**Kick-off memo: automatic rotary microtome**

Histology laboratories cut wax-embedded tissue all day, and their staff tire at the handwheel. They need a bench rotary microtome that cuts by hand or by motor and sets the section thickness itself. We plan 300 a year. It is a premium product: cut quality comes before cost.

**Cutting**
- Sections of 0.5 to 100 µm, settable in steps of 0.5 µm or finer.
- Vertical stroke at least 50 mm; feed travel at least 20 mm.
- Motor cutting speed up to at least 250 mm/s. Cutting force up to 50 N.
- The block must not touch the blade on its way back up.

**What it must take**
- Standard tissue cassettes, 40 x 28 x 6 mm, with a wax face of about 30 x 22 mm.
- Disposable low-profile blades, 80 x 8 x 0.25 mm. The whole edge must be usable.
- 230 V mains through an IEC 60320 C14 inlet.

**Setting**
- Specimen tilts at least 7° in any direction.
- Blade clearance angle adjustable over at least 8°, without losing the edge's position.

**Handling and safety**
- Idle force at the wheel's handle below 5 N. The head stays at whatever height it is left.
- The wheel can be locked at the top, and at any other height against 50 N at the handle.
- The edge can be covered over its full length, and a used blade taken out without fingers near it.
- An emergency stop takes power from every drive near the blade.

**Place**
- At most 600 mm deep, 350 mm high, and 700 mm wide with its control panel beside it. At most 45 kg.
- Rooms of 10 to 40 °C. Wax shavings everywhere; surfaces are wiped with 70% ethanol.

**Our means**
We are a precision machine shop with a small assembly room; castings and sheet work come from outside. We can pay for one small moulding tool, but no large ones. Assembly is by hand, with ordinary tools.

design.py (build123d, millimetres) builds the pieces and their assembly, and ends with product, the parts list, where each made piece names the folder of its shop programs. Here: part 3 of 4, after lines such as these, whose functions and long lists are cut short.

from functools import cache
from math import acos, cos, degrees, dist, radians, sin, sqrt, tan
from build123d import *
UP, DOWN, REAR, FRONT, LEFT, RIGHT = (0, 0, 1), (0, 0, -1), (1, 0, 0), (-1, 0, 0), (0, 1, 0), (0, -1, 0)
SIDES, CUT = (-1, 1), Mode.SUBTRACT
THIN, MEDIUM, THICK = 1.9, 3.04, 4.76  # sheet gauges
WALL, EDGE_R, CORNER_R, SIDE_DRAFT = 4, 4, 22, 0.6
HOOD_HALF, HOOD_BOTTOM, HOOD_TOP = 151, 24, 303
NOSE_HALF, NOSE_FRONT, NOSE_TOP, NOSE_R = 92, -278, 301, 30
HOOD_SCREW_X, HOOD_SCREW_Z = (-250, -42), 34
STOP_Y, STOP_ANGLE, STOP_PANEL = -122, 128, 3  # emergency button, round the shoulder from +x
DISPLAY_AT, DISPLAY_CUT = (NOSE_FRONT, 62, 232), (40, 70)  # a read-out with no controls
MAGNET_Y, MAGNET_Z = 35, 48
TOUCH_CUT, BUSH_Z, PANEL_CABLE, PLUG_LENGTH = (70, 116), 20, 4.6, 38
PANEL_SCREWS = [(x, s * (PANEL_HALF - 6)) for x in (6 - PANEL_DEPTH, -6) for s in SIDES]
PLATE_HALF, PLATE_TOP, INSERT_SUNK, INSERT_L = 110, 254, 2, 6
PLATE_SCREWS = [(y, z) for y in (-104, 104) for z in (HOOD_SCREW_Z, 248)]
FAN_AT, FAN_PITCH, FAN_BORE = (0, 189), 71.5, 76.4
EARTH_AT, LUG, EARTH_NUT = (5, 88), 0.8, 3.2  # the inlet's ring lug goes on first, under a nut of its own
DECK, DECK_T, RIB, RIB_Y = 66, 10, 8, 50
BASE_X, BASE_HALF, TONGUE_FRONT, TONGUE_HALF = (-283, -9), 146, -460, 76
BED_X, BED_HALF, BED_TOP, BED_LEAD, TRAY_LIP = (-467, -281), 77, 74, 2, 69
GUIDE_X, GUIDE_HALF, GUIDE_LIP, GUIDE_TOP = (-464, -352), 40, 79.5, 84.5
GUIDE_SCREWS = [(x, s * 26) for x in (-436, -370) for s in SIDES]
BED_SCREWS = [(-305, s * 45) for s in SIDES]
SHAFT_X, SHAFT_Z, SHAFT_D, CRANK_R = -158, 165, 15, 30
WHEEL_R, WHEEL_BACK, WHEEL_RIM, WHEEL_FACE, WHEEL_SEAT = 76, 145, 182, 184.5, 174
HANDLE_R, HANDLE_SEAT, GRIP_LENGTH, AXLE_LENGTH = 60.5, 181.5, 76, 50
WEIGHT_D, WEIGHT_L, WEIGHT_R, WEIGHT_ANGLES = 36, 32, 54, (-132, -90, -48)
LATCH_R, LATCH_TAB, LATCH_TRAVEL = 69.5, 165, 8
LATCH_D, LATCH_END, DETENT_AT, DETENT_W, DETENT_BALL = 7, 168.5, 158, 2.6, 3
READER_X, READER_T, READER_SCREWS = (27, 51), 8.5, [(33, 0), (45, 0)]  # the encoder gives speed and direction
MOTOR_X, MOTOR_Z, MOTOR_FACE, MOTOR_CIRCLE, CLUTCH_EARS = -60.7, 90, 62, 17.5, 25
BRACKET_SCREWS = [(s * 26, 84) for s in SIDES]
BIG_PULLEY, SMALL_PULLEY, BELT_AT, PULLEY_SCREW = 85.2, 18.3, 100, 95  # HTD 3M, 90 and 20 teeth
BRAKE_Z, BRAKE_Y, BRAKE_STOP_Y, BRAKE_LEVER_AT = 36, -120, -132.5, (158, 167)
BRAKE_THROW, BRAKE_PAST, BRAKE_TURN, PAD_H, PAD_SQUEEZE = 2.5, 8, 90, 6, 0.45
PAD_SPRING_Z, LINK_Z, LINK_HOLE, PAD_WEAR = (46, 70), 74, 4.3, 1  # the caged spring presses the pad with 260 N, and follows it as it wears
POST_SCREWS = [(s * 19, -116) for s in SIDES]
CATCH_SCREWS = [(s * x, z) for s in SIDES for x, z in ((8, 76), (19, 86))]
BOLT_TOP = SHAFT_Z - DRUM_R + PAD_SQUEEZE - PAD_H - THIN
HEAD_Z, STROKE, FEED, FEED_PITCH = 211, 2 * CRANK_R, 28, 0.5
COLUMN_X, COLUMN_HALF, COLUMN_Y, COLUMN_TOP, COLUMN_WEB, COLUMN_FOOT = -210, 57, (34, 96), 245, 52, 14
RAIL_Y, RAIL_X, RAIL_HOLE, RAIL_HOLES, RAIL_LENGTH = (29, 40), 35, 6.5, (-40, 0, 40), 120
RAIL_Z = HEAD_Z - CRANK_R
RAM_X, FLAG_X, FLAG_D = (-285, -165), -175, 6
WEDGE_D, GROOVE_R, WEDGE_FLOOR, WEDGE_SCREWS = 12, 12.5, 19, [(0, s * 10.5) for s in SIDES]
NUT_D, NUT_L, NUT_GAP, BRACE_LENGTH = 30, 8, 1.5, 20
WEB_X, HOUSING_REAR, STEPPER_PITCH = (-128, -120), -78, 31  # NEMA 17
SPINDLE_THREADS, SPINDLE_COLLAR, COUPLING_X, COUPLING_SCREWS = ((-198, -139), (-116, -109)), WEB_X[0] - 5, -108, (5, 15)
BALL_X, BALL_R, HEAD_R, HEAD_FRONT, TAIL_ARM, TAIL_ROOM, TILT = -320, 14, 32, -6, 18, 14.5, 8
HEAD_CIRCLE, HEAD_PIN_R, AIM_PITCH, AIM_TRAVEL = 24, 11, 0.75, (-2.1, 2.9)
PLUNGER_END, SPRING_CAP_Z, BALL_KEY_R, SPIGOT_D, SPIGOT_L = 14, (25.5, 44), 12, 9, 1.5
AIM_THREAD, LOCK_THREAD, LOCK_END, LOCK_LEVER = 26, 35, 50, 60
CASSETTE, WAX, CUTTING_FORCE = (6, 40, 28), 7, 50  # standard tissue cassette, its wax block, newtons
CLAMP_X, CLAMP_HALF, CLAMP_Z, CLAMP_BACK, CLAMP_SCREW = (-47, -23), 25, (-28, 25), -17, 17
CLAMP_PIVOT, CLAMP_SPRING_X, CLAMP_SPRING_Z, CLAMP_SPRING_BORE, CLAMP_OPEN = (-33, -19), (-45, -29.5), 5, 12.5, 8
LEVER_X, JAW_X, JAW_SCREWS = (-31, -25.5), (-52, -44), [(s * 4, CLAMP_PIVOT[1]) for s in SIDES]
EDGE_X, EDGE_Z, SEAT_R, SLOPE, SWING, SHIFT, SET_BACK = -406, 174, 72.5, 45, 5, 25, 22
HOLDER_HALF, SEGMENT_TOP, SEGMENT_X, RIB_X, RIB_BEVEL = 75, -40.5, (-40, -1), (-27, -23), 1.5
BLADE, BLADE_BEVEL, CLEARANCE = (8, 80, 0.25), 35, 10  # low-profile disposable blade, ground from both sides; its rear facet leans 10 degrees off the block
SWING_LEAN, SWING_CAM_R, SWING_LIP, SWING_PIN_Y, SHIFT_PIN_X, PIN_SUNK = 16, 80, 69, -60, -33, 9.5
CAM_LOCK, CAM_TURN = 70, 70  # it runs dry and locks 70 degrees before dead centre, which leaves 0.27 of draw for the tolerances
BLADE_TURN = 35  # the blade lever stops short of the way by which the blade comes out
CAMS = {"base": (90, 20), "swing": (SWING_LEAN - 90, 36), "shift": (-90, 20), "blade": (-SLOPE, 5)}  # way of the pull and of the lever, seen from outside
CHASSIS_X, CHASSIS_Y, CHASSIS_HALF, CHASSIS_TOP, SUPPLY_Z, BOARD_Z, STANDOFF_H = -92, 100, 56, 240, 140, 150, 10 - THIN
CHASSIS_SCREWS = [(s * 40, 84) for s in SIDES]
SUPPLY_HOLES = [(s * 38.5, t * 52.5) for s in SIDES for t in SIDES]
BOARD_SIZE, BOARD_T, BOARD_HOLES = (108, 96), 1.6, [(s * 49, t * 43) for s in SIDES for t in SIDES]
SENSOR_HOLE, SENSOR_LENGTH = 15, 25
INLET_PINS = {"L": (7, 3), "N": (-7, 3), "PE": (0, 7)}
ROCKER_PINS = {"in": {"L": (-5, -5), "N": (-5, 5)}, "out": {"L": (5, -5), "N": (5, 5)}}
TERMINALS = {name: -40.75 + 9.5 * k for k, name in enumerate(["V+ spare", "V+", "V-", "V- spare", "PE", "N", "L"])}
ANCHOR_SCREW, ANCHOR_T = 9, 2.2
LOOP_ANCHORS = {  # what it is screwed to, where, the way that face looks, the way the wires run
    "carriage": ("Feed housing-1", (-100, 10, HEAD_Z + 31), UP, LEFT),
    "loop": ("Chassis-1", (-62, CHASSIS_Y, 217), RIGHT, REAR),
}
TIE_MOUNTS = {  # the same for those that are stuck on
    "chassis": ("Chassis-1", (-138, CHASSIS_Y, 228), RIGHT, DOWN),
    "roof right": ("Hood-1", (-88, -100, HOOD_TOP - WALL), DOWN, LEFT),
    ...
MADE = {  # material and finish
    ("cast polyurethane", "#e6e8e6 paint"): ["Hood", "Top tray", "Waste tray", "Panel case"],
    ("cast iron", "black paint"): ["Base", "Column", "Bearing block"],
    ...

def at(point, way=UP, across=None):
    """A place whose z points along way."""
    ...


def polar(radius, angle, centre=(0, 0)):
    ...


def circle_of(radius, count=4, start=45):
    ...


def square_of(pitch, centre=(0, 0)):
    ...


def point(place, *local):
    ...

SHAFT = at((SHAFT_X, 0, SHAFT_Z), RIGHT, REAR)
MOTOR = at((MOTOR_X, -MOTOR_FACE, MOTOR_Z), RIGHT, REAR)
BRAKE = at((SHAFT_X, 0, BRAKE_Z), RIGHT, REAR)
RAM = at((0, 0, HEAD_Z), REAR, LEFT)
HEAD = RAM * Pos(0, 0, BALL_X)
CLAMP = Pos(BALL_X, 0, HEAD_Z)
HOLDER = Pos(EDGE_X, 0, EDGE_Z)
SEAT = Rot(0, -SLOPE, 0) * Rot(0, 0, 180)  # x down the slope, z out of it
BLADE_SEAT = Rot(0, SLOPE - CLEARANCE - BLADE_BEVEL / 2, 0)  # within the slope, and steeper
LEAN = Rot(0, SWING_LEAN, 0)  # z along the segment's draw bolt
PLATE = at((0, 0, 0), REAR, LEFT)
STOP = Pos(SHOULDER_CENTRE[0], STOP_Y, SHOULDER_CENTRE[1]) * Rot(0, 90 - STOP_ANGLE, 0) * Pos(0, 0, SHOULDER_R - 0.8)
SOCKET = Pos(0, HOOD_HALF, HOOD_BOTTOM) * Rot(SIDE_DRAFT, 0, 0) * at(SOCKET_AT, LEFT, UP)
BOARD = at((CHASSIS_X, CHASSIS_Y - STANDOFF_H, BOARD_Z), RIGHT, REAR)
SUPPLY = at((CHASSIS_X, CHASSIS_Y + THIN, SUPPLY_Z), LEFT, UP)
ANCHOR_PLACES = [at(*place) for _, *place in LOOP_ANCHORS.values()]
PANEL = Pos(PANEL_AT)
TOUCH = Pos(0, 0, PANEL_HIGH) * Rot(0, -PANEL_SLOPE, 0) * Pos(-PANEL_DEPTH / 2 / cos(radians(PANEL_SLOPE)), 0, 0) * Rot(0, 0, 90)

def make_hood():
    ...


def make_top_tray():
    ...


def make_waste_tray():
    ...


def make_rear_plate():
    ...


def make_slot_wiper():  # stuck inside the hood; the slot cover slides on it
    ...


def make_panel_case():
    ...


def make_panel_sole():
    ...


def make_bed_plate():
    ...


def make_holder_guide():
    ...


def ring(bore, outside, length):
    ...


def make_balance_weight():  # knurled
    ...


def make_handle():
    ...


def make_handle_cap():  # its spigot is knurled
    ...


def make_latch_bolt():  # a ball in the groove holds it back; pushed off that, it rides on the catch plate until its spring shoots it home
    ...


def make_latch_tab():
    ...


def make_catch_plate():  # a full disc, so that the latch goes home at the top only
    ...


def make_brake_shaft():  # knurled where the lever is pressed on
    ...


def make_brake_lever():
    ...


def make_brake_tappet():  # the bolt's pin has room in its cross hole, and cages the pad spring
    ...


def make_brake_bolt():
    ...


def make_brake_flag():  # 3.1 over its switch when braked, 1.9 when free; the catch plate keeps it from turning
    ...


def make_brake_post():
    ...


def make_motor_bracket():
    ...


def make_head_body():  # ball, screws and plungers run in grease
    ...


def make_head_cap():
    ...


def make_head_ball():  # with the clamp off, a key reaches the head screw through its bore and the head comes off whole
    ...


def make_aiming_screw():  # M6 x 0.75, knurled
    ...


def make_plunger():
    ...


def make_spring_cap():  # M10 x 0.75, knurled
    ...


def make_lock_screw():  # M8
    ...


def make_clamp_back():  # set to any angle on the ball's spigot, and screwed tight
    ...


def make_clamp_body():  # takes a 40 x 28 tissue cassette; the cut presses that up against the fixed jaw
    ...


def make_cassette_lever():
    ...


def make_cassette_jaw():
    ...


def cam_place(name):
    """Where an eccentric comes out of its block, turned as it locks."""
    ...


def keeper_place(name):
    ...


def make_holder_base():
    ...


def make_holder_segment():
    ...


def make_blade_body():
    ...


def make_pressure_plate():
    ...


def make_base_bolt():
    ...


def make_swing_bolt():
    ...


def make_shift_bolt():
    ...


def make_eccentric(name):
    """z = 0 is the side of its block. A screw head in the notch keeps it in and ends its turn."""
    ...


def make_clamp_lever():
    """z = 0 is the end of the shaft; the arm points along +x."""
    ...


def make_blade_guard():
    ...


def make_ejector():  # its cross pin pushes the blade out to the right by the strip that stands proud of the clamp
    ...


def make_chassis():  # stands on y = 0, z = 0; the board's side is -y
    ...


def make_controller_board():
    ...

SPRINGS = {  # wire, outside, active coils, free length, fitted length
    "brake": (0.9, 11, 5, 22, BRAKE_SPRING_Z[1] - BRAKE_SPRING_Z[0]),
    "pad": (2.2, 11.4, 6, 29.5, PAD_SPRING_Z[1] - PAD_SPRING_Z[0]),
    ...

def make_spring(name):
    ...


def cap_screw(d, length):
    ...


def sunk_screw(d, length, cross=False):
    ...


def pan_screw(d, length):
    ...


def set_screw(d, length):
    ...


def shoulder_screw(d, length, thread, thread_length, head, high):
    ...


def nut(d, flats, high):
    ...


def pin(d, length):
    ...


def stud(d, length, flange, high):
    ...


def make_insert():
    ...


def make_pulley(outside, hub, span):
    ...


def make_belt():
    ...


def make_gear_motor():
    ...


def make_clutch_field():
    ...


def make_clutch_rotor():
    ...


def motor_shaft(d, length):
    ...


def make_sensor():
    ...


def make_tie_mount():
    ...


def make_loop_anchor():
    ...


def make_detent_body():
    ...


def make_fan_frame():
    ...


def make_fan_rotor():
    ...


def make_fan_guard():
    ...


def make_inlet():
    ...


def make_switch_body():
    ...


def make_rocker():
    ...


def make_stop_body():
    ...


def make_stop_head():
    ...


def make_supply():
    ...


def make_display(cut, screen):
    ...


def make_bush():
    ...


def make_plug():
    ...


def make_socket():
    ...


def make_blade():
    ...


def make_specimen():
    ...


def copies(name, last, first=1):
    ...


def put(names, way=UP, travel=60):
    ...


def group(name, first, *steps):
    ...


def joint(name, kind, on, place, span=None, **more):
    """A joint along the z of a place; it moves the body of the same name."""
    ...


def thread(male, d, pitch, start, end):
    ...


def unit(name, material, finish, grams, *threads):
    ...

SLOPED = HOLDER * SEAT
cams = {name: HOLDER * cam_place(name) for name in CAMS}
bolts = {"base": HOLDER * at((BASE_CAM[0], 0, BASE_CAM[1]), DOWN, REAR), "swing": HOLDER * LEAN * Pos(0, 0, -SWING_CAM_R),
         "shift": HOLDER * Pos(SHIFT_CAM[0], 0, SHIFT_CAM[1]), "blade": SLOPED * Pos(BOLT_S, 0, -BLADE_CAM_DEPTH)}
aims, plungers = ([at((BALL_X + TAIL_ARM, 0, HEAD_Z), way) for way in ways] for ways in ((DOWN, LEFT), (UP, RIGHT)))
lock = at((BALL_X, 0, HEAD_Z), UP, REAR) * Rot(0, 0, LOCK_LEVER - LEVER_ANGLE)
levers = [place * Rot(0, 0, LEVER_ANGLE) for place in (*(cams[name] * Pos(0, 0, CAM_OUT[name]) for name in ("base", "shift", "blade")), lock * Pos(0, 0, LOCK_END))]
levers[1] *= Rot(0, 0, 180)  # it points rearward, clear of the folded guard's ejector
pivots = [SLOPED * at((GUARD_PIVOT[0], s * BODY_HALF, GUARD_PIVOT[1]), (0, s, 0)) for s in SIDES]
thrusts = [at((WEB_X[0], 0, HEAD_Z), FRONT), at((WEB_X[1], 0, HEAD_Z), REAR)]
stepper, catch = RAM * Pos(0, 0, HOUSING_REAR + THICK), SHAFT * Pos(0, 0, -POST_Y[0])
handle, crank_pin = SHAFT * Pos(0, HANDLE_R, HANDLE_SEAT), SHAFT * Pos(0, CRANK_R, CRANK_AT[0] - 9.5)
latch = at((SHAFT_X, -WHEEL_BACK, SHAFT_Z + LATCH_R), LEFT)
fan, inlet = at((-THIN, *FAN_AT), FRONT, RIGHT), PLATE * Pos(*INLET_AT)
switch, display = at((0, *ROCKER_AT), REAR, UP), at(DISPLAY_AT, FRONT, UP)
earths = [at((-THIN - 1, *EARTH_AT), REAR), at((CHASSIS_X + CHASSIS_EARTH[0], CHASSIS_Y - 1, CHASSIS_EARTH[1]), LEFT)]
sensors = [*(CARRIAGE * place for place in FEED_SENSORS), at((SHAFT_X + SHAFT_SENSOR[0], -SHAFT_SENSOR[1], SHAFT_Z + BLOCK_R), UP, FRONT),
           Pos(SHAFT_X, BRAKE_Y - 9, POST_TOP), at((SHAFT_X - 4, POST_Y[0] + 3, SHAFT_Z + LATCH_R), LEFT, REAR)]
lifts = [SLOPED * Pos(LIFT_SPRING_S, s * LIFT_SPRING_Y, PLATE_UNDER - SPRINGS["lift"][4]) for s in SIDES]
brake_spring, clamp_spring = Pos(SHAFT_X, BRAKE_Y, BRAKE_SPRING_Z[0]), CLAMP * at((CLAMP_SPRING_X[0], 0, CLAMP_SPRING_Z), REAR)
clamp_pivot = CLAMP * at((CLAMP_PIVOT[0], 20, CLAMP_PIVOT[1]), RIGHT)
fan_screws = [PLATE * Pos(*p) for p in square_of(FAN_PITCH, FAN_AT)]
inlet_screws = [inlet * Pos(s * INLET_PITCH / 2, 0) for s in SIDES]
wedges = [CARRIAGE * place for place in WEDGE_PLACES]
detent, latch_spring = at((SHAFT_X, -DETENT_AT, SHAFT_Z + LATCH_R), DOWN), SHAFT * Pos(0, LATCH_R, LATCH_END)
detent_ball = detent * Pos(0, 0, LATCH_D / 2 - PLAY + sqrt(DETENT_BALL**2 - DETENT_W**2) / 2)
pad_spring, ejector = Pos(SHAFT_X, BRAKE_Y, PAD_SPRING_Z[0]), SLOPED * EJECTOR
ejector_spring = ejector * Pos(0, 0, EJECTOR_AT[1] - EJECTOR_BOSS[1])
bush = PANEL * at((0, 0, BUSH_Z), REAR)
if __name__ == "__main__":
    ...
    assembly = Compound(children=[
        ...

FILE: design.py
        *[SHAFT * Pos(*polar(WEIGHT_R, a), WHEEL_BACK) * make_balance_weight() for a in WEIGHT_ANGLES],  # Balance weight
        SHAFT * Pos(0, 0, WHEEL_SEAT) * cap_screw(5, 40),  # Wheel screw-1
        handle * make_handle(),  # Handle-1
        handle * Pos(0, 0, GRIP_LENGTH) * make_handle_cap(),  # Handle cap-1
        handle * shoulder_screw(10, AXLE_LENGTH, 8, 13, 16, 7),  # Handle axle-1
        SHAFT * Pos(0, LATCH_R) * make_latch_bolt(),  # Latch bolt-1
        latch_spring * make_spring("latch"),  # Latch spring-1
        detent * Pos(0, 0, LATCH_D / 2 + 0.1) * make_detent_body(),  # Detent body-1
        detent_ball * Sphere(DETENT_BALL / 2),  # Detent ball-1
        Pos(SHAFT_X, -LATCH_TAB, SHAFT_Z + LATCH_R - 0.5) * pin(3, 14),  # Latch pin-1
        SHAFT * Pos(0, WHEEL_R + 0.3, LATCH_TAB) * make_latch_tab(),  # Latch tab-1
        catch * make_catch_plate(),  # Catch plate-1
        *[catch * Pos(x, z - SHAFT_Z, THICK) * sunk_screw(5, 12) for x, z in CATCH_SCREWS],  # Catch screw
        BRAKE * make_brake_shaft(),  # Brake shaft-1
        BRAKE * Pos(0, 0, BRAKE_LEVER_AT[0]) * make_brake_lever(),  # Brake lever-1
        at((SHAFT_X, BRAKE_STOP_Y, HOOD_BOTTOM), DOWN) * cap_screw(5, 8),  # Brake stop screw-1
        Pos(SHAFT_X, BRAKE_Y, 0) * make_brake_tappet(),  # Brake tappet-1
        pad_spring * make_spring("pad"),  # Pad spring-1
        at((SHAFT_X, BRAKE_Y - 5, LINK_Z), LEFT) * pin(2, 10),  # Brake link pin-1
        Pos(SHAFT_X, BRAKE_Y, 0) * make_brake_bolt(),  # Brake bolt-1
        Pos(SHAFT_X, BRAKE_Y, BOLT_TOP) * make_brake_flag(),  # Brake flag-1
        Pos(SHAFT_X, BRAKE_Y, BOLT_TOP + THIN) * stud(4, 10, 15, PAD_H),  # Brake pad-1
        brake_spring * make_spring("brake"),  # Brake spring-1
        Pos(SHAFT_X, 0, 0) * make_brake_post(),  # Brake post-1
        *[Pos(SHAFT_X + x, y, DECK + 16) * cap_screw(5, 25) for x, y in POST_SCREWS],  # Post screw
        MOTOR * make_motor_bracket(),  # Motor bracket-1
        *[Pos(MOTOR_X + x, -y, DECK + MEDIUM) * cap_screw(5, 12) for x, y in BRACKET_SCREWS],  # Bracket screw
        MOTOR * make_gear_motor(),  # Cutting motor-1
        MOTOR * motor_shaft(8, 22),  # Cutting motor shaft-1
        *[MOTOR * Pos(*p, MEDIUM) * sunk_screw(4, 10) for p in circle_of(MOTOR_CIRCLE)],  # Motor screw
        MOTOR * Pos(0, 0, MEDIUM) * make_clutch_field(),  # Clutch field-1
        MOTOR * Pos(0, 0, MEDIUM) * make_clutch_rotor(),  # Clutch rotor-1
        *[MOTOR * Pos(s * CLUTCH_EARS, 0, MEDIUM + 2) * cap_screw(4, 6) for s in SIDES],  # Clutch screw
        MOTOR * Pos(0, 0, -MOTOR_FACE) * make_pulley(SMALL_PULLEY, 16, (BELT_AT - 8, BELT_AT + 11)),  # Motor pulley-1
        MOTOR * at((8.5, 0, PULLEY_SCREW - MOTOR_FACE), REAR) * set_screw(3, 5),  # Pulley screw-1
        at((SHAFT_X, -BELT_AT, SHAFT_Z), RIGHT, (MOTOR_X - SHAFT_X, 0, MOTOR_Z - SHAFT_Z)) * make_belt(),  # Belt-1
        *[place * make_sensor() for place in sensors[:3]],  # Proximity switch
        *[place * make_sensor() for place in sensors[3:]],  # Lock switch
        *[place * Pos(SENSOR_HOLE, 0, 8) * pan_screw(3, 12) for place in sensors[:4]],  # Sensor screw
        sensors[4] * Pos(SENSOR_HOLE, 0, -3) * ring(3.2, 6, 3),  # Latch switch spacer-1
        sensors[4] * Pos(SENSOR_HOLE, 0, 8) * pan_screw(3, 14),  # Latch switch screw-1
        Pos(CHASSIS_X, CHASSIS_Y, DECK) * make_chassis(),  # Chassis-1
        *[Pos(CHASSIS_X + x, y, DECK + THIN) * cap_screw(5, 12) for x, y in CHASSIS_SCREWS],  # Bracket screw
        SUPPLY * make_supply(),  # Power supply-1
        *[at((CHASSIS_X + x, CHASSIS_Y, SUPPLY_Z + z), RIGHT) * pan_screw(3, 4) for x, z in SUPPLY_HOLES],  # Supply screw
        *[BOARD * Pos(*p, -STANDOFF_H - THIN) * ring(3, 4.2, STANDOFF_H + THIN) for p in BOARD_HOLES],  # Standoff
        BOARD * make_controller_board(),  # Controller board-1
        *[BOARD * Pos(*p, BOARD_T) * pan_screw(3, 6) for p in BOARD_HOLES],  # Board screw
        *[place * stud(4, 12, 5.5, 1) for place in earths],  # Earth stud
        earths[0] * at((0, 0, -LUG), DOWN) * nut(4, 7, EARTH_NUT),  # Inlet earth nut-1
        *[place * at((0, 0, -2 * LUG - under), DOWN) * nut(4, 7, 5) for place, under in zip(earths, (EARTH_NUT, 0))],  # Earth nut
        *[place * make_loop_anchor() for place in ANCHOR_PLACES],  # Loop anchor
        ANCHOR_PLACES[0] * Pos(0, -ANCHOR_SCREW, ANCHOR_T) * pan_screw(3, 8),  # Carriage anchor screw-1
        ANCHOR_PLACES[1] * Pos(0, -ANCHOR_SCREW, ANCHOR_T) * pan_screw(3, 4),  # Chassis anchor screw-1
        *[at(*place) * make_tie_mount() for _, *place in TIE_MOUNTS.values()],  # Tie mount
        Pos() * make_hood(),  # Hood-1
        *[at((x, s * HOOD_HALF, HOOD_SCREW_Z), (0, s, 0)) * sunk_screw(4, 12, True) for s in SIDES for x in HOOD_SCREW_X],  # Hood screw
        *[PLATE * Pos(*p, -INSERT_SUNK) * make_insert() for p in PLATE_SCREWS],  # Hood insert
        STOP * make_stop_body(),  # Emergency stop body-1
        STOP * make_stop_head(),  # Emergency stop head-1
        STOP * Pos(0, 0, -STOP_PANEL - 4) * ring(16, 21, 4),  # Emergency stop ring-1
        at((NOSE_FRONT + WALL, 0, RAIL_Z), REAR, UP) * make_slot_wiper(),  # Slot wiper-1
        display * make_display(DISPLAY_CUT, (28, 55)),  # Read-out-1
        SOCKET * make_socket(),  # Remote socket-1
        SOCKET * Pos(0, 0, -WALL - 3) * nut(16, 19, 3),  # Socket nut-1
        SOCKET * make_plug(),  # Panel plug-1
        PANEL * make_panel_case(),  # Panel case-1
        PANEL * TOUCH * make_display(TOUCH_CUT, (54, 95)),  # Touch display-1
        bush * make_bush(),  # Panel bush-1
        PANEL * make_panel_sole(),  # Panel sole-1
        *[PANEL * at((*p, -THIN), DOWN) * pan_screw(2.9, 9.5) for p in PANEL_SCREWS],  # Panel screw
        *[PANEL * Pos(x, 0.8 * y, -THIN) * ring(0, 10, -3) for x, y in PANEL_SCREWS],  # Panel foot
        Pos(0, 0, NOSE_TOP) * make_top_tray(),  # Top tray-1
        PLATE * make_rear_plate(),  # Rear plate-1
        *[PLATE * Pos(*p) * ring(4.3, 9, 0.8) for p in PLATE_SCREWS],  # Plate washer
        *[PLATE * Pos(*p, 0.8) * pan_screw(4, 8) for p in PLATE_SCREWS],  # Plate screw
        fan * make_fan_frame(),  # Fan frame-1
        fan * make_fan_rotor(),  # Fan rotor-1
        PLATE * Pos(*FAN_AT) * make_fan_guard(),  # Fan guard-1
        *[place * Pos(0, 0, 1.6) * pan_screw(4, 12) for place in fan_screws],  # Fan screw
        *[place * Pos(0, 0, -THIN - 7.2) * nut(4, 7, 3.2) for place in fan_screws],  # Fan nut
        inlet * make_inlet(),  # Mains inlet-1
        *[place * Pos(0, 0, 3) * pan_screw(3, 10) for place in inlet_screws],  # Inlet screw
        *[place * Pos(0, 0, -THIN - 2.4) * Rot(0, 0, 30) * nut(3, 5.5, 2.4) for place in inlet_screws],  # Inlet nut
        switch * make_switch_body(),  # Mains switch-1
        switch * make_rocker(),  # Rocker-1
        HEAD * make_head_body(),  # Head body-1
        RAM * Pos(0, -HEAD_PIN_R, RAM_X[0] - 6) * pin(4, 12),  # Head pin-1
        at((RAM_X[0] - 5.5, 0, HEAD_Z), FRONT) * cap_screw(5, 16),  # Head screw-1
        HEAD * make_head_ball(),  # Head ball-1
        at((BALL_X, -BALL_KEY_R, HEAD_Z), RIGHT) * pin(4, 20),  # Ball key pin-1
        HEAD * make_head_cap(),  # Head cap-1
        *[HEAD * at((*p, -12), DOWN) * sunk_screw(4, 12) for p in circle_of(HEAD_CIRCLE)],  # Head cap screw
        *[place * make_aiming_screw() for place in aims],  # Aiming screw
        *[place * make_plunger() for place in plungers],  # Plunger
        *[place * Pos(0, 0, PLUNGER_END) * make_spring("plunger") for place in plungers],  # Plunger spring
        *[place * make_spring_cap() for place in plungers],  # Spring cap
        lock * make_lock_screw(),  # Lock screw-1
        CLAMP * make_clamp_back(),  # Clamp back-1
        CLAMP * at((CLAMP_X[1], 0, 0), FRONT) * sunk_screw(6, 16),  # Clamp back screw-1
        CLAMP * make_clamp_body(),  # Clamp body-1
        *[CLAMP * at((CLAMP_X[0] + 5, s * CLAMP_SCREW, 0), FRONT) * cap_screw(4, 25) for s in SIDES],  # Clamp body screw
        CLAMP * make_cassette_lever(),  # Cassette lever-1
        clamp_pivot * pin(5, 40),  # Lever pivot-1
        clamp_spring * make_spring("clamp"),  # Clamp spring-1
        CLAMP * make_cassette_jaw(),  # Cassette jaw-1
        *[CLAMP * at((JAW_X[0] + 4.5, y, z), FRONT) * cap_screw(3, 8) for y, z in JAW_SCREWS],  # Jaw screw
        CLAMP * Pos(CLAMP_X[0], 0, 0) * make_specimen(),  # Cassette-1
        Pos() * make_bed_plate(),  # Bed plate-1
        *[Pos(*p, BED_TOP) * sunk_screw(6, 20) for p in BED_SCREWS],  # Bed screw
        Pos() * make_holder_guide(),  # Holder guide-1
        *[Pos(*p, GUIDE_TOP - 0.3) * sunk_screw(6, 30) for p in GUIDE_SCREWS],  # Guide screw
        HOLDER * make_holder_base(),  # Holder base-1
        HOLDER * make_holder_segment(),  # Holder segment-1
        HOLDER * make_blade_body(),  # Blade body-1
        *[HOLDER * place * pin(4, 12) for place in (LEAN * Pos(0, SWING_PIN_Y, -SEAT_R - PIN_SUNK), Pos(SHIFT_PIN_X, 0, SEGMENT_TOP - PIN_SUNK))],  # Stop pin
        bolts["base"] * make_base_bolt(),  # Base bolt-1
        bolts["swing"] * make_swing_bolt(),  # Swing bolt-1
        bolts["shift"] * make_shift_bolt(),  # Shift bolt-1
        cams["base"] * make_eccentric("base"),  # Base eccentric-1
        cams["swing"] * make_eccentric("swing"),  # Swing eccentric-1
        cams["shift"] * make_eccentric("shift"),  # Shift eccentric-1
        cams["blade"] * make_eccentric("blade"),  # Blade eccentric-1
        *[HOLDER * keeper_place(name) * pan_screw(4, 6) for name in CAMS],  # Keeper screw
        *[place * make_clamp_lever() for place in levers],  # Clamp lever
        *[place * Pos(0, 0, 2.5) * pan_screw(4, 8) for place in levers],  # Lever screw
        SLOPED * make_pressure_plate(),  # Pressure plate-1
        *[place * make_spring("lift") for place in lifts],  # Lift spring
        SLOPED * BLADE_SEAT * make_blade(),  # Blade-1
        SLOPED * make_blade_guard(),  # Blade guard-1
        ejector * make_ejector(),  # Ejector-1
        ejector * at((2.6, 0, 0), FRONT) * pin(2, 8),  # Ejector finger-1
        ejector_spring * make_spring("ejector"),  # Ejector spring-1
        *[place * Pos(0, 0, 0.1) * ring(4.3, 9, 0.5) for place in pivots],  # Guard washer
        *[place * shoulder_screw(4, 6, 3, 7, 7, 3) for place in pivots],  # Guard screw
        Pos() * make_waste_tray(),  # Waste tray-1
        *[at((TONGUE_FRONT, s * MAGNET_Y, MAGNET_Z), FRONT) * pin(10, 3) for s in SIDES],  # Tray magnet
    ])

    standard = {
        "ISO4762 M3x8": ["Jaw screw", "Wedge screw"], "ISO4762 M4x6": ["Clutch screw"],
        "ISO4762 M4x12": ["Moving rail screw"], "ISO4762 M4x25": ["Clamp body screw"], "ISO4762 M4x50": ["Housing screw"],
        "ISO4762 M5x8": ["Brake stop screw"], "ISO4762 M5x12": ["Foot screw", "Bracket screw"], "ISO4762 M5x20": ["Fixed rail screw"],
        "ISO4762 M5x25": ["Post screw"], "ISO4762 M5x40": ["Wheel screw"], "ISO4762 M5x16": ["Head screw"], "ISO4762 M6x25": ["Frame screw"],
        "ISO10642 M3x8": ["Stepper screw", "Cover screw"], "ISO10642 M3x10": ["Reader screw"], "ISO10642 M3x16": ["Feed nut screw"],
        "ISO10642 M4x10": ["Bearing cap screw", "Motor screw"], "ISO10642 M4x12": ["Head cap screw"],
        "ISO10642 M5x12": ["Catch screw"], "ISO10642 M6x16": ["Clamp back screw"], "ISO10642 M6x20": ["Bed screw"], "ISO10642 M6x30": ["Guide screw"],
        "ISO4026 M3x5": ["Pulley screw"], "ISO4026 M3x6": ["Coupling screw"], "ISO4026 M4x10": ["Preload screw"], "TAPPING 2.9x9.5": ["Panel screw"],
        "ISO7045 M3x4": ["Supply screw", "Chassis anchor screw"], "ISO7045 M3x6": ["Board screw"], "ISO7045 M3x8": ["Carriage anchor screw"], "ISO7045 M3x10": ["Inlet screw"],
        "ISO7045 M3x12": ["Sensor screw"], "ISO7045 M3x14": ["Latch switch screw"], "ISO7045 M4x6": ["Keeper screw"], "ISO7045 M4x8": ["Plate screw", "Lever screw"], "ISO7045 M4x12": ["Fan screw"],
        "ISO4032 M3": ["Inlet nut"], "ISO4032 M4": ["Fan nut", "Inlet earth nut"], "ISO10511 M4": ["Earth nut"], "ISO4035 M8x0.5": ["Spindle nut"], "ISO7089 M4": ["Plate washer"],
        "DIN137 M4": ["Guard washer"], "INSERT M4x6": ["Hood insert"], "STANDOFF M3x10": ["Standoff"],
        "ISO2338 2x8": ["Ejector finger"], "ISO2338 2x10": ["Brake link pin"], "ISO2338 3x14": ["Latch pin"], "ISO2338 4x12": ["Head pin", "Stop pin"],
        "ISO2338 4x20": ["Ball key pin"], "ISO2338 5x40": ["Lever pivot"], "ISO2338 5x20": ["Drive pin"], "ISO2338 6x30": ["Limit pin"], "ISO2338 10x30": ["Crank pin"],
        "BEARING 6002": ["Bearing outer ring", "Bearing inner ring"], "FOOT 10x3": ["Panel foot"], "MAGNET 10x3": ["Tray magnet"],
    }
    GUIDE, THRUST = "crossed roller linear guide, 4 mm rollers, 120 long", "miniature thrust ball bearing F8-16M, 8 x 16 x 5"
    STEPPER, GEARED = "NEMA stepper motor 17, 42 x 34, 0.9 degree, 1.2 A, 0.26 N m", "planetary gear motor 42 mm, bolt circle 35, 24 V, 420 rpm, 0.8 N m"
    CLUTCH, FAN = "electromagnetic clutch 24 V 6 W, 1.2 N m, D-bore 8, output shaft 8", "axial fan 80 x 80 x 25, 24 V, 64 m3/h"
    BUTTON, ROCKER = "emergency stop button 16 mm, 32 mm head, twist release, 1 NC, 5 A", "illuminated two-pole mains switch, snap-in 28.5 x 22, 230 V 16 A"
    REMOTE, DETENT = "round panel socket M16 x 1 with nut, 5 solder pins, 5 A", "smooth ball plunger 4 x 5, to press in, stainless, 5 to 9 N"
    units = {
        "Foot": unit("rubber foot 30 x 15, screw hole M5, 21 kg", "rubber", "black rubber", 11),
        "Fixed rail": unit(GUIDE, "steel", "steel", 105, *(thread(False, 5, 0.8, (RAIL_HOLE, 11, z), (RAIL_HOLE, 0, z)) for z in RAIL_HOLES)),
        "Moving rail": unit(GUIDE, "steel", "steel", 95),
        "Thrust bearing seat": unit(THRUST, "steel", "steel", 2.5),
        "Thrust bearing runner": unit(THRUST, "steel", "steel", 1.5),
        "Coupling": unit("beam coupling 16 x 20, for set screws, bores 5", "aluminium", "aluminium", 9, *(thread(False, 3, 0.5, (2.5, 0, z), (8, 0, z)) for z in COUPLING_SCREWS)),
        "Feed motor": unit(STEPPER, "steel", "black paint", 215, *(thread(False, 3, 0.5, (*p, 0), (*p, 4.5)) for p in square_of(STEPPER_PITCH))),
        "Feed motor shaft": unit(STEPPER, "steel", "steel", 5),
        "Cutting motor": unit(GEARED, "steel", "zinc steel", 640, *(thread(False, 4, 0.7, (*p, 0), (*p, -8)) for p in circle_of(MOTOR_CIRCLE))),
        "Cutting motor shaft": unit(GEARED, "steel", "steel", 12),
        "Clutch field": unit(CLUTCH, "steel", "zinc steel", 110),
        "Clutch rotor": unit(CLUTCH, "steel", "steel", 65),
        "Shaft pulley": unit("timing pulley HTD 3M, 90 teeth, 9 mm belt, bore 15, keyway", "aluminium", "aluminium", 200),
        "Motor pulley": unit("timing pulley HTD 3M, 20 teeth, 9 mm belt, bore 8, hub tapped M3", "aluminium", "aluminium", 10, thread(False, 3, 0.5, (4, 0, PULLEY_SCREW), (8, 0, PULLEY_SCREW))),
        "Belt": unit("timing belt round-tooth 3 mm, 9 wide, endless, 420 long, 140 teeth", "rubber", "black rubber", 10),
        "Crank key": unit("parallel key DIN6885 A 5 x 5 x 16, steel C45", "steel", "steel", 3),
        "Drive key": unit("parallel key DIN6885 A 5 x 5 x 25, steel C45", "steel", "steel", 5),
        "Handle axle": unit("shoulder screw 10 x 50, M8, ISO 7379, 12.9", "steel", "blackened steel", 45, thread(True, 8, 1.25, 0, -13)),
        "Guard screw": unit("shoulder screw 4 x 6, M3, stainless A2", "stainless steel", "blackened steel", 2, thread(True, 3, 0.5, 0, -7)),
        "Bracing screw": unit("shoulder screw 4 x 20, M3, 12.9", "steel", "blackened steel", 3, thread(True, 3, 0.5, 0, -7)),
        "Detent body": unit(DETENT, "stainless steel", "stainless steel", 0.3),
        "Detent ball": unit(DETENT, "hardened steel", "steel", 0.1),
        "Encoder ring": unit("axial magnetic encoder ring 80 x 60 x 2, self-adhesive, 110 poles", "steel", "dark grey plastic", 25),
        "Encoder reader": unit("magnetic encoder reader 24 x 16 x 8.5, 5 V, A and B, 1760 steps a turn, with lead", "zinc", "zinc", 12,
                               *(thread(False, 3, 0.5, (*p, 0), (*p, -6.5)) for p in READER_SCREWS)),
        "Hood screw": unit("countersunk screw ISO 7046 M4x12, cross recess", "stainless steel", "stainless steel", 1.3, thread(True, 4, 0.7, -2, -12)),
        "Brake pad": unit("polyurethane rubber buffer 15 x 6, 90 Shore A, stud M4 x 10", "rubber PU", "black rubber", 3, thread(True, 4, 0.7, 0, -10)),
        "Earth stud": unit("flanged earthing stud for welding, M4 x 12", "steel", "copper", 1.3, thread(True, 4, 0.7, 0, -12)),
        "Tie mount": unit("self-adhesive mount for cable ties, 13 x 13", "PA6", "white plastic", 0.3),
        "Loop anchor": unit("screw-down mount for cable ties, 18 x 10, hole 3.2", "PA6", "white plastic", 0.5),
        "Proximity switch": unit("inductive proximity switch 8 x 8 x 25, senses 2.5 mm to the side, NPN 24 V, with lead", "PBT", "dark grey plastic", 6),
        "Lock switch": unit("inductive proximity switch 8 x 8 x 25, senses 2.5 mm along its screw, NPN 24 V, with lead", "PBT", "dark grey plastic", 6),
        "Latch switch spacer": unit("aluminium round spacer M3 x 3, plain, outside 6", "aluminium", "aluminium", 0.2),
        "Power supply": unit("enclosed power supply 24 V 108 W, 4.5 A, 129 x 97 x 30", "aluminium", "aluminium", 340, *(thread(False, 3, 0.5, (z, x, 0), (z, x, 3)) for x, z in SUPPLY_HOLES)),
        "Emergency stop body": unit(BUTTON, "PA6", "#f0b428 plastic", 12, thread(True, 16, 1, 0, -12)),
        "Emergency stop head": unit(BUTTON, "PA6", "#e01824 plastic", 6),
        "Emergency stop ring": unit(BUTTON, "PA6", "grey plastic", 1.5, thread(False, 16, 1, 0, 4)),
        "Read-out": unit("OLED display 2.4 inch, I2C, snap-in, 5 V 0.3 W", "PC", "black plastic", 25),
        "Touch display": unit("serial touch display 4.3 inch, snap-in, 5 V 1.25 W", "PC", "black plastic", 95),
        "Panel plug": unit("GX aviation plug GX16-5, 5 contacts, with cable clamp", "zinc", "chrome", 18, thread(False, 16, 1, 2, 7)),
        "Panel bush": unit("snap-in strain relief bush for round cable 4.6, hole 12, wall to 4", "PA6", "black plastic", 1.3),
        "Remote socket": unit(REMOTE, "zinc", "chrome", 12, thread(True, 16, 1, 0, -11), thread(True, 16, 1, 1.5, 7)),
        "Socket nut": unit(REMOTE, "zinc", "chrome", 2, thread(False, 16, 1, 0, 3)),
        "Fan frame": unit(FAN, "PBT", "black plastic", 44),
        "Fan rotor": unit(FAN, "PBT", "dark grey plastic", 30),
        "Fan guard": unit("wire finger guard for an 80 mm fan", "steel", "chrome", 15),
        "Mains inlet": unit("flanged mains inlet IEC 60320 C14 with fuse drawer, fuse T2A 5 x 20, 4.8 mm tabs", "PA6", "black plastic", 18),
        "Mains switch": unit(ROCKER, "PA6", "black plastic", 11),
        "Rocker": unit(ROCKER, "PC", "#10a070 plastic", 2),
        "Blade": unit("disposable microtome blade, low profile, 80 x 8 x 0.25", "stainless steel", "stainless steel", 1.2),
        "Cassette": unit("tissue cassette 40 x 28 x 6 with wax block", "acetal (POM)", "white plastic", 7) | {"prop": True},
    }
    threads = {
        "Feed spindle": [thread(True, 8, FEED_PITCH, *span) for span in SPINDLE_THREADS],
        "Feed nut": [thread(False, 8, FEED_PITCH, 0, NUT_L)],
        "Bracing nut": [thread(False, 8, FEED_PITCH, 0, NUT_L)],
        "Spring cap": [thread(True, 10, AIM_PITCH, SPRING_CAP_Z[0], HEAD_R - 1.5)],
        "Aiming screw": [thread(True, 6, AIM_PITCH, 5, AIM_THREAD)],
        "Lock screw": [thread(True, 8, 1.25, BALL_R, LOCK_THREAD)],
        "Head body": [thread(False, 6, AIM_PITCH, (7, 0, TAIL_ARM), (20, 0, TAIL_ARM)), thread(False, 6, AIM_PITCH, (0, -7, TAIL_ARM), (0, -20, TAIL_ARM)),
                      thread(False, 8, 1.25, (0, BALL_R, 0), (0, HEAD_R, 0)),
                      *(thread(False, 10, AIM_PITCH, *((x * r, y * r, TAIL_ARM) for r in (SPRING_CAP_Z[0] - 1.5, HEAD_R))) for x, y, _ in (LEFT, FRONT))],
    }
    pieces = {name: {"folder": name.lower().replace(" ", "_"), "material": material, "finish": finish, **({"threads": threads[name]} if name in threads else {})}
              for (material, finish), names in MADE.items() for name in names}
    pieces |= {name: {"bought": size} for size, names in standard.items() for name in names} | units

    OUT_OF_SEAT, ALONG_BOLT = point(SEAT, 0, 0, 1), point(LEAN, 0, 0, 1)
    OUT_OF_SHOULDER = (cos(radians(STOP_ANGLE)), 0, sin(radians(STOP_ANGLE)))
    RELEASED, UNCLAMPED = {"brake": BRAKE_TURN}, {"guard": 1, "blade lever": BLADE_TURN}
    APPROACH = BALL_X + CLAMP_X[0] - CASSETTE[0] - WAX - point(SLOPED * BLADE_SEAT, 0, 0, BLADE[2] / 2)[0] + 0.01  # to the edge, and one section on

    def spring(copy, name, place, first, second):
        return {"copy": copy, "from": [first, place.position], "to": [second, point(place, 0, 0, SPRINGS[name][4])]}

    def eccentric(name, number, way):
        """The keeper's head is laid into the notch, and draws the shaft in as it is screwed home."""
        sideways = keeper_place(name).position - cam_place(name).position
        return group(f"{name} cam", f"{name.title()} eccentric-1", put(f"Keeper screw-{number}", sideways)), put(f"@{name} cam", way, 100)

    def mounts(*names):
        named = dict(zip([*LOOP_ANCHORS, *TIE_MOUNTS], copies("Loop anchor", len(LOOP_ANCHORS)) + copies("Tie mount", len(TIE_MOUNTS))))
        return [named[name] for name in names]

    def ties(*names):
        return {name: {"tie": mounts(name)[0], "at": Vector(place) + Vector(way) * 6.5, "along": along}
                for name, (_, place, way, along) in (LOOP_ANCHORS | TIE_MOUNTS).items() if name in names}

    def plug(reference):
        return {"board": "Controller board-1", "ref": reference}

    def through_rear(places):
        """Plugged or tied through the rear opening, once the hood is on."""
        return {name: place | {"after": "@hood"} for name, place in places.items()}

    def end(copy, place, out, by="lead", **pins):
        middle = sum(map(Vector, pins.values()), Vector()) / len(pins) if pins else Vector()
        return {"on": copy, "by": by, "at": point(place, *middle), "out": out} | ({"pins": {name: point(place, *p) for name, p in pins.items()}} if pins else {})

    def sensor(number, out=REAR):
        return end([*copies("Proximity switch", 3), *copies("Lock switch", 2)][number - 1], sensors[number - 1] * Pos(SENSOR_LENGTH, 0, 4), out)

    def terminals(*names):
        return end("Power supply-1", SUPPLY, UP, "ferrule", **{name: (62.5, TERMINALS[name], 12) for name in names})

    def inlet_tabs(*names):
        return end("Mains inlet-1", inlet * Pos(0, 0, -26), FRONT, "spade 4.8", **{name: INLET_PINS[name] for name in names})

    def switch_tabs(side):
        return end("Mains switch-1", switch * Pos(0, 0, -20), FRONT, "spade 4.8", **ROCKER_PINS[side])

    def wires(connector, first, device, size, amps, **colours):
        """From the pins of a connector, beginning with one, to the pins of a device; by net."""
        return [[net, f"{connector}.{first + k}", f"{device}.{1 + k}", f"{size} {colour}", amps] for k, (net, colour) in enumerate(colours.items())]

    def sensor_wires(connector, first, device, net):
        return wires(connector, first, device, "AWG26 flex", 0.02, VAUX="brown", GND="blue", **{net: "black"})

    def mains(start, to):
        return [[net, f"{start}.{net}", f"{to}.{net}", f"0.75 mm2 {colour}", 0.7] for net, colour in (("L", "brown"), ("N", "blue"))]

    def act(name, moved, grip, place, curve, *by):
        return {"act": name, "joint": moved, "from": curve[0][0], "to": curve[-1][0], "grip": grip, "at": place.position, "hold": "Base-1", "by": by, "curve": curve, "source": "worked"}

    harnesses = [
        {"name": "Supply", "after": "@electronics", "ends": {"supply": terminals("V+", "V-"), "J1": plug("J1")},
         "runs": [{"via": ["supply", 145, (-119, 112, 244), (-121, 88, 246), (-125, 60, 205), "J1"], "cover": "sleeve"}],
         "wires": [["+24V", "supply.V+", "J1.1", "AWG18 red", 4], ["GND", "supply.V-", "J1.2", "AWG18 black", 4]]},
        {"name": "Carriage", "after": "@electronics", "holds": ties("carriage", "loop"),
         "ends": {"J4": plug("J4"), "motor": end("Feed motor-1", stepper * Pos(0, 21, 28), UP), "rear": sensor(1), "front": sensor(2)},
         "runs": [{"via": ["carriage", 120, (-96, 70, 228), "loop"], "cover": "braid"}, ["loop", 95, (-38, 80, 205), (-44, 62, 180), "J4"],
                  ["motor", 90, (-70, -10, 256), (-96, -8, 250), "carriage"], ["rear", 75, (-112, -8, 248), "carriage"], ["front", 105, (-170, -16, 248), (-112, -14, 248), "carriage"]],
         "wires": [*wires("J4", 1, "motor", "AWG26 flex", 0.8, COIL_A2="green", COIL_A1="black", COIL_B1="red", COIL_B2="blue"),
                   *sensor_wires("J4", 5, "rear", "FEED_REAR"), *sensor_wires("J4", 8, "front", "FEED_FRONT")]},
        {"name": "Deck", "after": "@electronics", "holds": ties("block", "catch", "deck front", "deck right", "deck left"),
         "ends": {"J3": plug("J3"), "J5": plug("J5"), "motor": end("Cutting motor-1", MOTOR * Pos(0, 0, -105), LEFT),
                  "clutch": end("Clutch field-1", MOTOR * Pos(16.5, 0, 17), REAR), "shaft": sensor(3, FRONT), "brake": sensor(4), "latch": sensor(5),
                  "encoder": end("Encoder reader-1", catch * Pos(READER_X[1], 0, -READER_T / 2), REAR)},
         "runs": [["latch", 125, (-105, -133, 222), (-92, -132, 185), "catch", 90, (-106, -133, 95), "deck front"], ["encoder", 35, "catch"], ["brake", 70, (-114, -130, 92), "deck front"],
                  ["deck front", 145, (-26, -120, 73), "deck right", 85, "deck left"], ["clutch", 55, (-22, -76, 82), "deck right"],
                  {"via": ["deck left", 85, (-40, 58, 82), "J3", 45, "motor"], "cover": "sleeve"},
                  ["deck left", 135, (-45, 56, 74), (-90, 58, 90), "J5"], ["shaft", 60, (-148, -72, 201), "block", 125, (-98, -98, 204), (-90, -126, 182), "catch"]],
         "wires": [*wires("J3", 1, "motor", "AWG20", 2.4, MOTOR_A="red", MOTOR_B="black"), *wires("J3", 3, "clutch", "AWG22", 0.25, **{"+24V": "orange"}, CLUTCH_LOW="grey"),
                   *sensor_wires("J5", 1, "shaft", "SHAFT"), *sensor_wires("J5", 4, "brake", "BRAKE"), *sensor_wires("J5", 7, "latch", "LATCH"),
                   *wires("J5", 10, "encoder", "AWG26 flex", 0.05, **{"+5V": "red"}, GND="blue", TURN_A="green", TURN_B="yellow")]},
        {"name": "Hood", "after": mounts("side")[0], "holds": ties("roof right", "roof left", "nose", "cheek", "side") | through_rear(ties("chassis")),
         "ends": {**through_rear({name: plug(name) for name in ("J2", "J6", "J7")}),
                  "stop": end("Emergency stop body-1", STOP * Pos(0, 0, -30), REAR, "solder", A=(1.4, -4.2), B=(1.4, 4.2)),
                  "display": end("Read-out-1", display * Pos(28, 8, -8), REAR),
                  "socket": end("Remote socket-1", SOCKET * Pos(0, 0, -15), RIGHT, "solder", **dict(zip("12345", circle_of(3.5, 5))))},
         "runs": [["stop", 110, (-120, -121, 262), "roof right", 135, "roof left", 135, (-128, 88, 275), "chassis", 85, (-120, 56, 205), "J2"],
                  ["display", 80, "nose", 120, (-146, 88, 272), "chassis"], ["chassis", 80, (-140, 66, 195), "J6"], ["chassis", 145, (-146, 56, 190), (-142, 56, 140), "J7"],
                  ["socket", 80, (-200, 124, 135), "side", 110, (-208, 100, 205), "cheek", 75, (-232, 72, 280), "nose"]],
         "wires": [["+24V", "J2.1", "stop.A", "AWG20 red", 3.5], ["VDRIVE", "J2.3", "stop.B", "AWG20 orange", 3.5],
                   *wires("J6", 1, "display", "AWG26", 0.06, **{"+5V": "red"}, SDA="green", SCL="yellow", GND="black"),
                   *wires("J7", 1, "socket", "AWG26", 0.25, **{"+5V": "red"}, TX="yellow", RX="blue", GND="black", PEDAL="white")]},
        {"name": "Panel", "after": "@panel", "holds": {"bush": {"by": "Panel bush-1", "at": point(bush, 0, 0, -3), "along": REAR}},
         "ends": {"plug": end("Panel plug-1", SOCKET * Pos(0, 0, PLUG_LENGTH), LEFT, "solder"), "screen": end("Touch display-1", PANEL * TOUCH * Pos(30, -10, -8), DOWN, "solder")},
         "runs": [["plug", 260, (-205, 235, 85), (-250, 250, 30), "bush", 110, (-372, 255, 18), "screen"]],
         "cables": [{"kind": "4x0.25 cable", "d": PANEL_CABLE, "from": "plug", "to": "screen",
                     "cores": [[net, str(k), str(k), colour, 0.25] for k, (net, colour) in enumerate({"+5V": "red", "TX": "yellow", "RX": "blue", "GND": "black"}.items(), 1)]}]},
        {"name": "Fan", "after": "@hood", "ends": {"J8": plug("J8"), "fan": end("Fan frame-1", fan * Pos(-40, -25, 23), LEFT)}, "runs": [["fan", 95, (-28, 62, 140), "J8"]],
         "wires": wires("J8", 1, "fan", "AWG26", 0.1, VAUX="red", GND="black")},
        {"name": "Mains", "after": "Mains switch-1", "ends": {"inlet": inlet_tabs("L", "N"), "switch": switch_tabs("in")},
         "runs": [{"via": ["inlet", 95, (-50, 3, 116), "switch"], "cover": "sleeve"}], "wires": mains("inlet", "switch")},
        {"name": "Switched mains", "after": "@electronics", "holds": ties("mains"), "ends": {"switch": switch_tabs("out"), "supply": terminals("L", "N")},
         "runs": [{"via": ["switch", 150, (-24, 70, 112), (-28, 116, 118), "mains", 120, (-56, 120, 224), "supply"], "cover": "sleeve"}], "wires": mains("switch", "supply")},
        {"name": "Inlet earth", "after": "Mains switch-1", "ends": {"inlet": inlet_tabs("PE"), "plate": end("Earth stud-1", earths[0], RIGHT, "ring M4") | {"row": FRONT}},
         "runs": [["inlet", 115, (-58, -36, 100), (-20, -34, 86), "plate"]], "wires": [["PE", "inlet.PE", "plate.1", "0.75 mm2 green-yellow"]]},
        {"name": "Earth", "after": "@electronics", "holds": ties("rear plate", "earth"),
         "ends": {"plate": end("Earth stud-1", earths[0] * Pos(0, 0, -LUG - EARTH_NUT), LEFT, "ring M4") | {"row": FRONT},
                  "chassis": end("Earth stud-2", earths[1], REAR, "ring M4") | {"row": RIGHT}, "supply": terminals("PE")},
         "runs": [["plate", 80, "rear plate", 105, "earth", 90, (-30, 98, 205), "chassis", 120, (-28, 110, 236), (-80, 116, 236), "supply"]],
         "wires": [["PE", *pair, "0.75 mm2 green-yellow"] for pair in (("plate.1", "chassis.1"), ("chassis.1", "supply.PE"))]},
    ]

    product = {
        "name": "Fully automatic rotary microtome",
        "yearly": 300,
        "pieces": pieces,
        "harnesses": harnesses,
        "bodies": {
            "frame": ["Base-1"],
            "wheel": ["Main shaft-1", "Crank-1", "Crank key-1", "Crank pin-1", "Drive key-1", "Inner spacer-1", "Pulley spacer-1", "Shaft pulley-1", "Brake drum-1",
                      "Drive pin-1", "Handwheel-1", "Wheel screw-1", "Handle axle-1", "Encoder ring-1", "Detent body-1", "Latch spring-1",
                      *copies("Balance weight", 3), *copies("Bearing inner ring", 2)],
            "handle": ["Handle-1", "Handle cap-1"],
            "latch": ["Latch bolt-1", "Latch pin-1", "Latch tab-1"], "detent": ["Detent ball-1"],
            "motor": ["Cutting motor shaft-1", "Clutch rotor-1", "Motor pulley-1", "Pulley screw-1"],
            "brake": ["Brake shaft-1", "Brake lever-1"],
            "tappet": ["Brake tappet-1", "Pad spring-1"], "brake bolt": ["Brake bolt-1", "Brake link pin-1", "Brake flag-1", "Brake pad-1"],
            "stroke": ["Carriage-1", "Slot cover-1", "Feed housing-1", "Stepper plate-1", "Feed motor-1", "Loop anchor-1", "Carriage anchor screw-1",
                       *copies("Wedge spring", 2), *copies("Wedge cover", 2), *copies("Wedge screw", 4), *copies("Moving rail", 2),
                       *copies("Moving rail screw", 6), *copies("Cover screw", 2), *copies("Thrust bearing seat", 2),
                       *copies("Stepper screw", 4), *copies("Housing screw", 4), *copies("Proximity switch", 2), *copies("Sensor screw", 2)],
            "yoke": ["Sliding block-1"], "front wedge": ["Guide wedge-1"], "rear wedge": ["Guide wedge-2"],
            "spindle": ["Feed spindle-1", "Spindle nut-1", "Coupling-1", "Feed motor shaft-1", *copies("Coupling screw", 2), *copies("Thrust bearing runner", 2)],
            "feed": ["Feed cylinder-1", "Limit pin-1", "Feed nut-1", "Bracing nut-1", *copies("Bracing spring", 2), *copies("Bracing screw", 2),
                     "Head body-1", "Head pin-1", "Head screw-1", "Head cap-1", "Ball key pin-1",
                     *copies("Feed nut screw", 2), *copies("Head cap screw", 4), *copies("Spring cap", 2), *copies("Plunger spring", 2)],
            "aim": ["Head ball-1", "Clamp back-1", "Clamp back screw-1", "Clamp body-1", "Lever pivot-1", "Clamp spring-1", *copies("Clamp body screw", 2)],
            "lower knob": ["Aiming screw-1"], "side knob": ["Aiming screw-2"], "top plunger": ["Plunger-1"], "side plunger": ["Plunger-2"],
            "head lock": ["Lock screw-1", "Clamp lever-4", "Lever screw-4"],
            "jaw": ["Cassette lever-1", "Cassette jaw-1", *copies("Jaw screw", 2)],
            "cassette": ["Cassette-1"],
            "holder": ["Holder base-1", "Stop pin-1", *copies("Keeper screw", 2)],
            "swing": ["Holder segment-1", "Stop pin-2", "Keeper screw-3"],
            "shift": ["Blade body-1", "Keeper screw-4", *copies("Lift spring", 2), *copies("Guard washer", 2), *copies("Guard screw", 2)],
            "base lever": ["Base eccentric-1", "Clamp lever-1", "Lever screw-1"], "swing key": ["Swing eccentric-1"],
            "shift lever": ["Shift eccentric-1", "Clamp lever-2", "Lever screw-2"], "blade lever": ["Blade eccentric-1", "Clamp lever-3", "Lever screw-3"],
            "base bolt": ["Base bolt-1"], "swing bolt": ["Swing bolt-1"], "shift bolt": ["Shift bolt-1"],
            "plate": ["Pressure plate-1"],
            "blade": ["Blade-1"], "guard": ["Blade guard-1", "Ejector spring-1"], "ejector": ["Ejector-1", "Ejector finger-1"],
            "waste tray": ["Waste tray-1", *copies("Tray magnet", 2)],
            "emergency stop": ["Emergency stop head-1"], "rocker": ["Rocker-1"], "fan": ["Fan rotor-1"],
        },
        "joins": [
            *[[a, b, "press"] for a, b in (
                ("Crank-1", "Main shaft-1"), ("Crank pin-1", "Crank-1"), ("Drive pin-1", "Brake drum-1"), ("Limit pin-1", "Feed cylinder-1"),
                ("Head pin-1", "Feed cylinder-1"), ("Latch pin-1", "Latch bolt-1"), ("Latch pin-1", "Latch tab-1"), ("Handle cap-1", "Handle-1"),
                ("Brake lever-1", "Brake shaft-1"), ("Lever pivot-1", "Clamp body-1"), ("Stop pin-1", "Holder base-1"), ("Stop pin-2", "Holder segment-1"),
                ("Ball key pin-1", "Head body-1"), ("Brake link pin-1", "Brake bolt-1"), ("Ejector finger-1", "Ejector-1"), ("Detent body-1", "Handwheel-1"))],
            *[[copy, "Handwheel-1", "press"] for copy in copies("Balance weight", 3)],
            *[[copy, "Chassis-1", "press"] for copy in copies("Standoff", 4)],
            *[[copy, "Main shaft-1", "press"] for copy in copies("Bearing inner ring", 2)],
            *[[copy, into, "glue"] for name, count, into in (  # thread locker
                ("Wheel screw", 1, "Main shaft-1"), ("Handle axle", 1, "Handwheel-1"), ("Spindle nut", 1, "Feed spindle-1"), ("Feed nut screw", 2, "Feed cylinder-1"),
                ("Preload screw", 3, "Column-1"), ("Coupling screw", 2, "Coupling-1"), ("Pulley screw", 1, "Motor pulley-1"), ("Spring cap", 2, "Head body-1"),
                ("Bracing screw", 2, "Feed nut-1"), ("Guard screw", 2, "Blade body-1")) for copy in copies(name, count)],
            *[[copy, "Hood-1", "overmould"] for copy in copies("Hood insert", 4)],
            *[[copy, "Waste tray-1", "glue"] for copy in copies("Tray magnet", 2)],
            *[[copy, "Panel sole-1", "glue"] for copy in copies("Panel foot", 4)],
            ["Slot wiper-1", "Hood-1", "glue"], ["Encoder ring-1", "Brake drum-1", "glue"],
            *[[f"Tie mount-{k}", copy, "glue"] for k, (copy, *_) in enumerate(TIE_MOUNTS.values(), 1)],
            ["Earth stud-1", "Rear plate-1", "weld"], ["Earth stud-2", "Chassis-1", "weld"],
            ["Mains switch-1", "Rear plate-1", "snap"], ["Read-out-1", "Hood-1", "snap"], ["Top tray-1", "Hood-1", "rests"],
            ["Touch display-1", "Panel case-1", "snap"], ["Panel bush-1", "Panel case-1", "snap"],
        ],
        "joints": [
            joint("brake", "hinge", "frame", BRAKE * Pos(0, 0, 140), [0, BRAKE_TURN], holds_by=["Brake tappet-1", "Brake shaft-1"]),
            joint("tappet", "slide", "frame", pad_spring, [-2.2, 0.1]),
            joint("brake bolt", "slide", "frame", brake_spring, [PAD_WEAR - 2.2, 0]),
            joint("wheel", "hinge", "frame", at((SHAFT_X, -75, SHAFT_Z), LEFT), after=RELEASED, holds_by=["Brake pad-1", "Brake drum-1"]),
            joint("handle", "hinge", "wheel", handle),
            joint("latch", "slide", "wheel", latch, [0, LATCH_TRAVEL], holds_by=["Detent ball-1", "Latch bolt-1"]),
            joint("detent", "slide", "wheel", detent_ball, [-0.1, 0.8]),
            joint("motor", "hinge", "frame", at(MOTOR.position, LEFT)),
            joint("stroke", "slide", "frame", Pos(COLUMN_X, RAIL_Y[0] + 5.5, HEAD_Z), [-STROKE, 0]),
            joint("yoke", "slide", "stroke", at(point(crank_pin, 0, 0, 4), REAR), [-CRANK_R, CRANK_R]),
            joint("spindle", "hinge", "stroke", thrusts[1], [0, 360 * FEED / FEED_PITCH]),
            joint("feed", "slide", "stroke", at((COLUMN_X, 0, HEAD_Z), FRONT), [0, FEED]),
            *[joint(name, "slide", "stroke", place * Pos(0, 0, WEDGE_FLOOR), [-0.1, 0.4]) for name, place in zip(("front wedge", "rear wedge"), wedges)],
            joint("head lock", "screw", "feed", lock, [0, 90], pitch=1.25),  # this and both knobs have no outer stop, and can be unscrewed right out
            joint("aim", "ball", "feed", HEAD, {"tilt": [-TILT, TILT], "lean": [-TILT, TILT], "turn": [-0.5, 0.5]}, after={"head lock": 90}, holds_by=["Lock screw-1", "Head ball-1"]),  # it turns by the key pin's play only
            *[joint(name, "screw", "feed", place, [360 * way / AIM_PITCH for way in AIM_TRAVEL], pitch=AIM_PITCH, after={"head lock": 90})
              for name, place in zip(("lower knob", "side knob"), aims)],
            *[joint(name, "slide", "feed", place, [-3, 3.2]) for name, place in zip(("top plunger", "side plunger"), plungers)],
            joint("jaw", "hinge", "aim", clamp_pivot * Pos(0, 0, 20), [0, CLAMP_OPEN]),  # with no cassette it shuts 3 degrees further, onto the clamp's back
            joint("cassette", "slide", "aim", CLAMP * at((CLAMP_X[0], 0, 0), FRONT), [0, 20], loose=True, after={"jaw": CLAMP_OPEN}),  # loose only while the jaw is open
            joint("holder", "slide", "frame", at((EDGE_X, 0, GUIDE_TOP), REAR), [-SET_BACK, SET_BACK], comes_out=True, after={"base lever": CAM_TURN}, holds_by=["Base bolt-1", "Holder guide-1"]),  # it clamps from -8 on; further forward it is coming off
            joint("swing", "hinge", "holder", at(HOLDER.position, LEFT), [-SWING, SWING], after={"swing key": CAM_TURN}, holds_by=["Swing bolt-1", "Holder segment-1"]),
            joint("shift", "slide", "swing", HOLDER * at((RIB_X[1], 0, SEGMENT_TOP), LEFT), [-SHIFT, SHIFT], after={"shift lever": CAM_TURN}, holds_by=["Shift bolt-1", "Blade body-1"]),
            joint("base lever", "hinge", "holder", cams["base"], [0, CAM_TURN], holds_by=["Base eccentric-1", "Base bolt-1"]),
            joint("swing key", "hinge", "holder", cams["swing"], [0, CAM_TURN], holds_by=["Swing eccentric-1", "Swing bolt-1"]),
            joint("shift lever", "hinge", "swing", cams["shift"], [0, CAM_TURN], holds_by=["Shift eccentric-1", "Shift bolt-1"]),
            joint("blade lever", "hinge", "shift", cams["blade"], [0, BLADE_TURN], after={"guard": 1}, holds_by=["Blade eccentric-1", "Pressure plate-1"]),  # the rising plate lifts the shut guard a little
            joint("base bolt", "slide", "holder", bolts["base"], [0, 0.9]),
            joint("swing bolt", "slide", "holder", bolts["swing"], [-0.1, 0.9]),
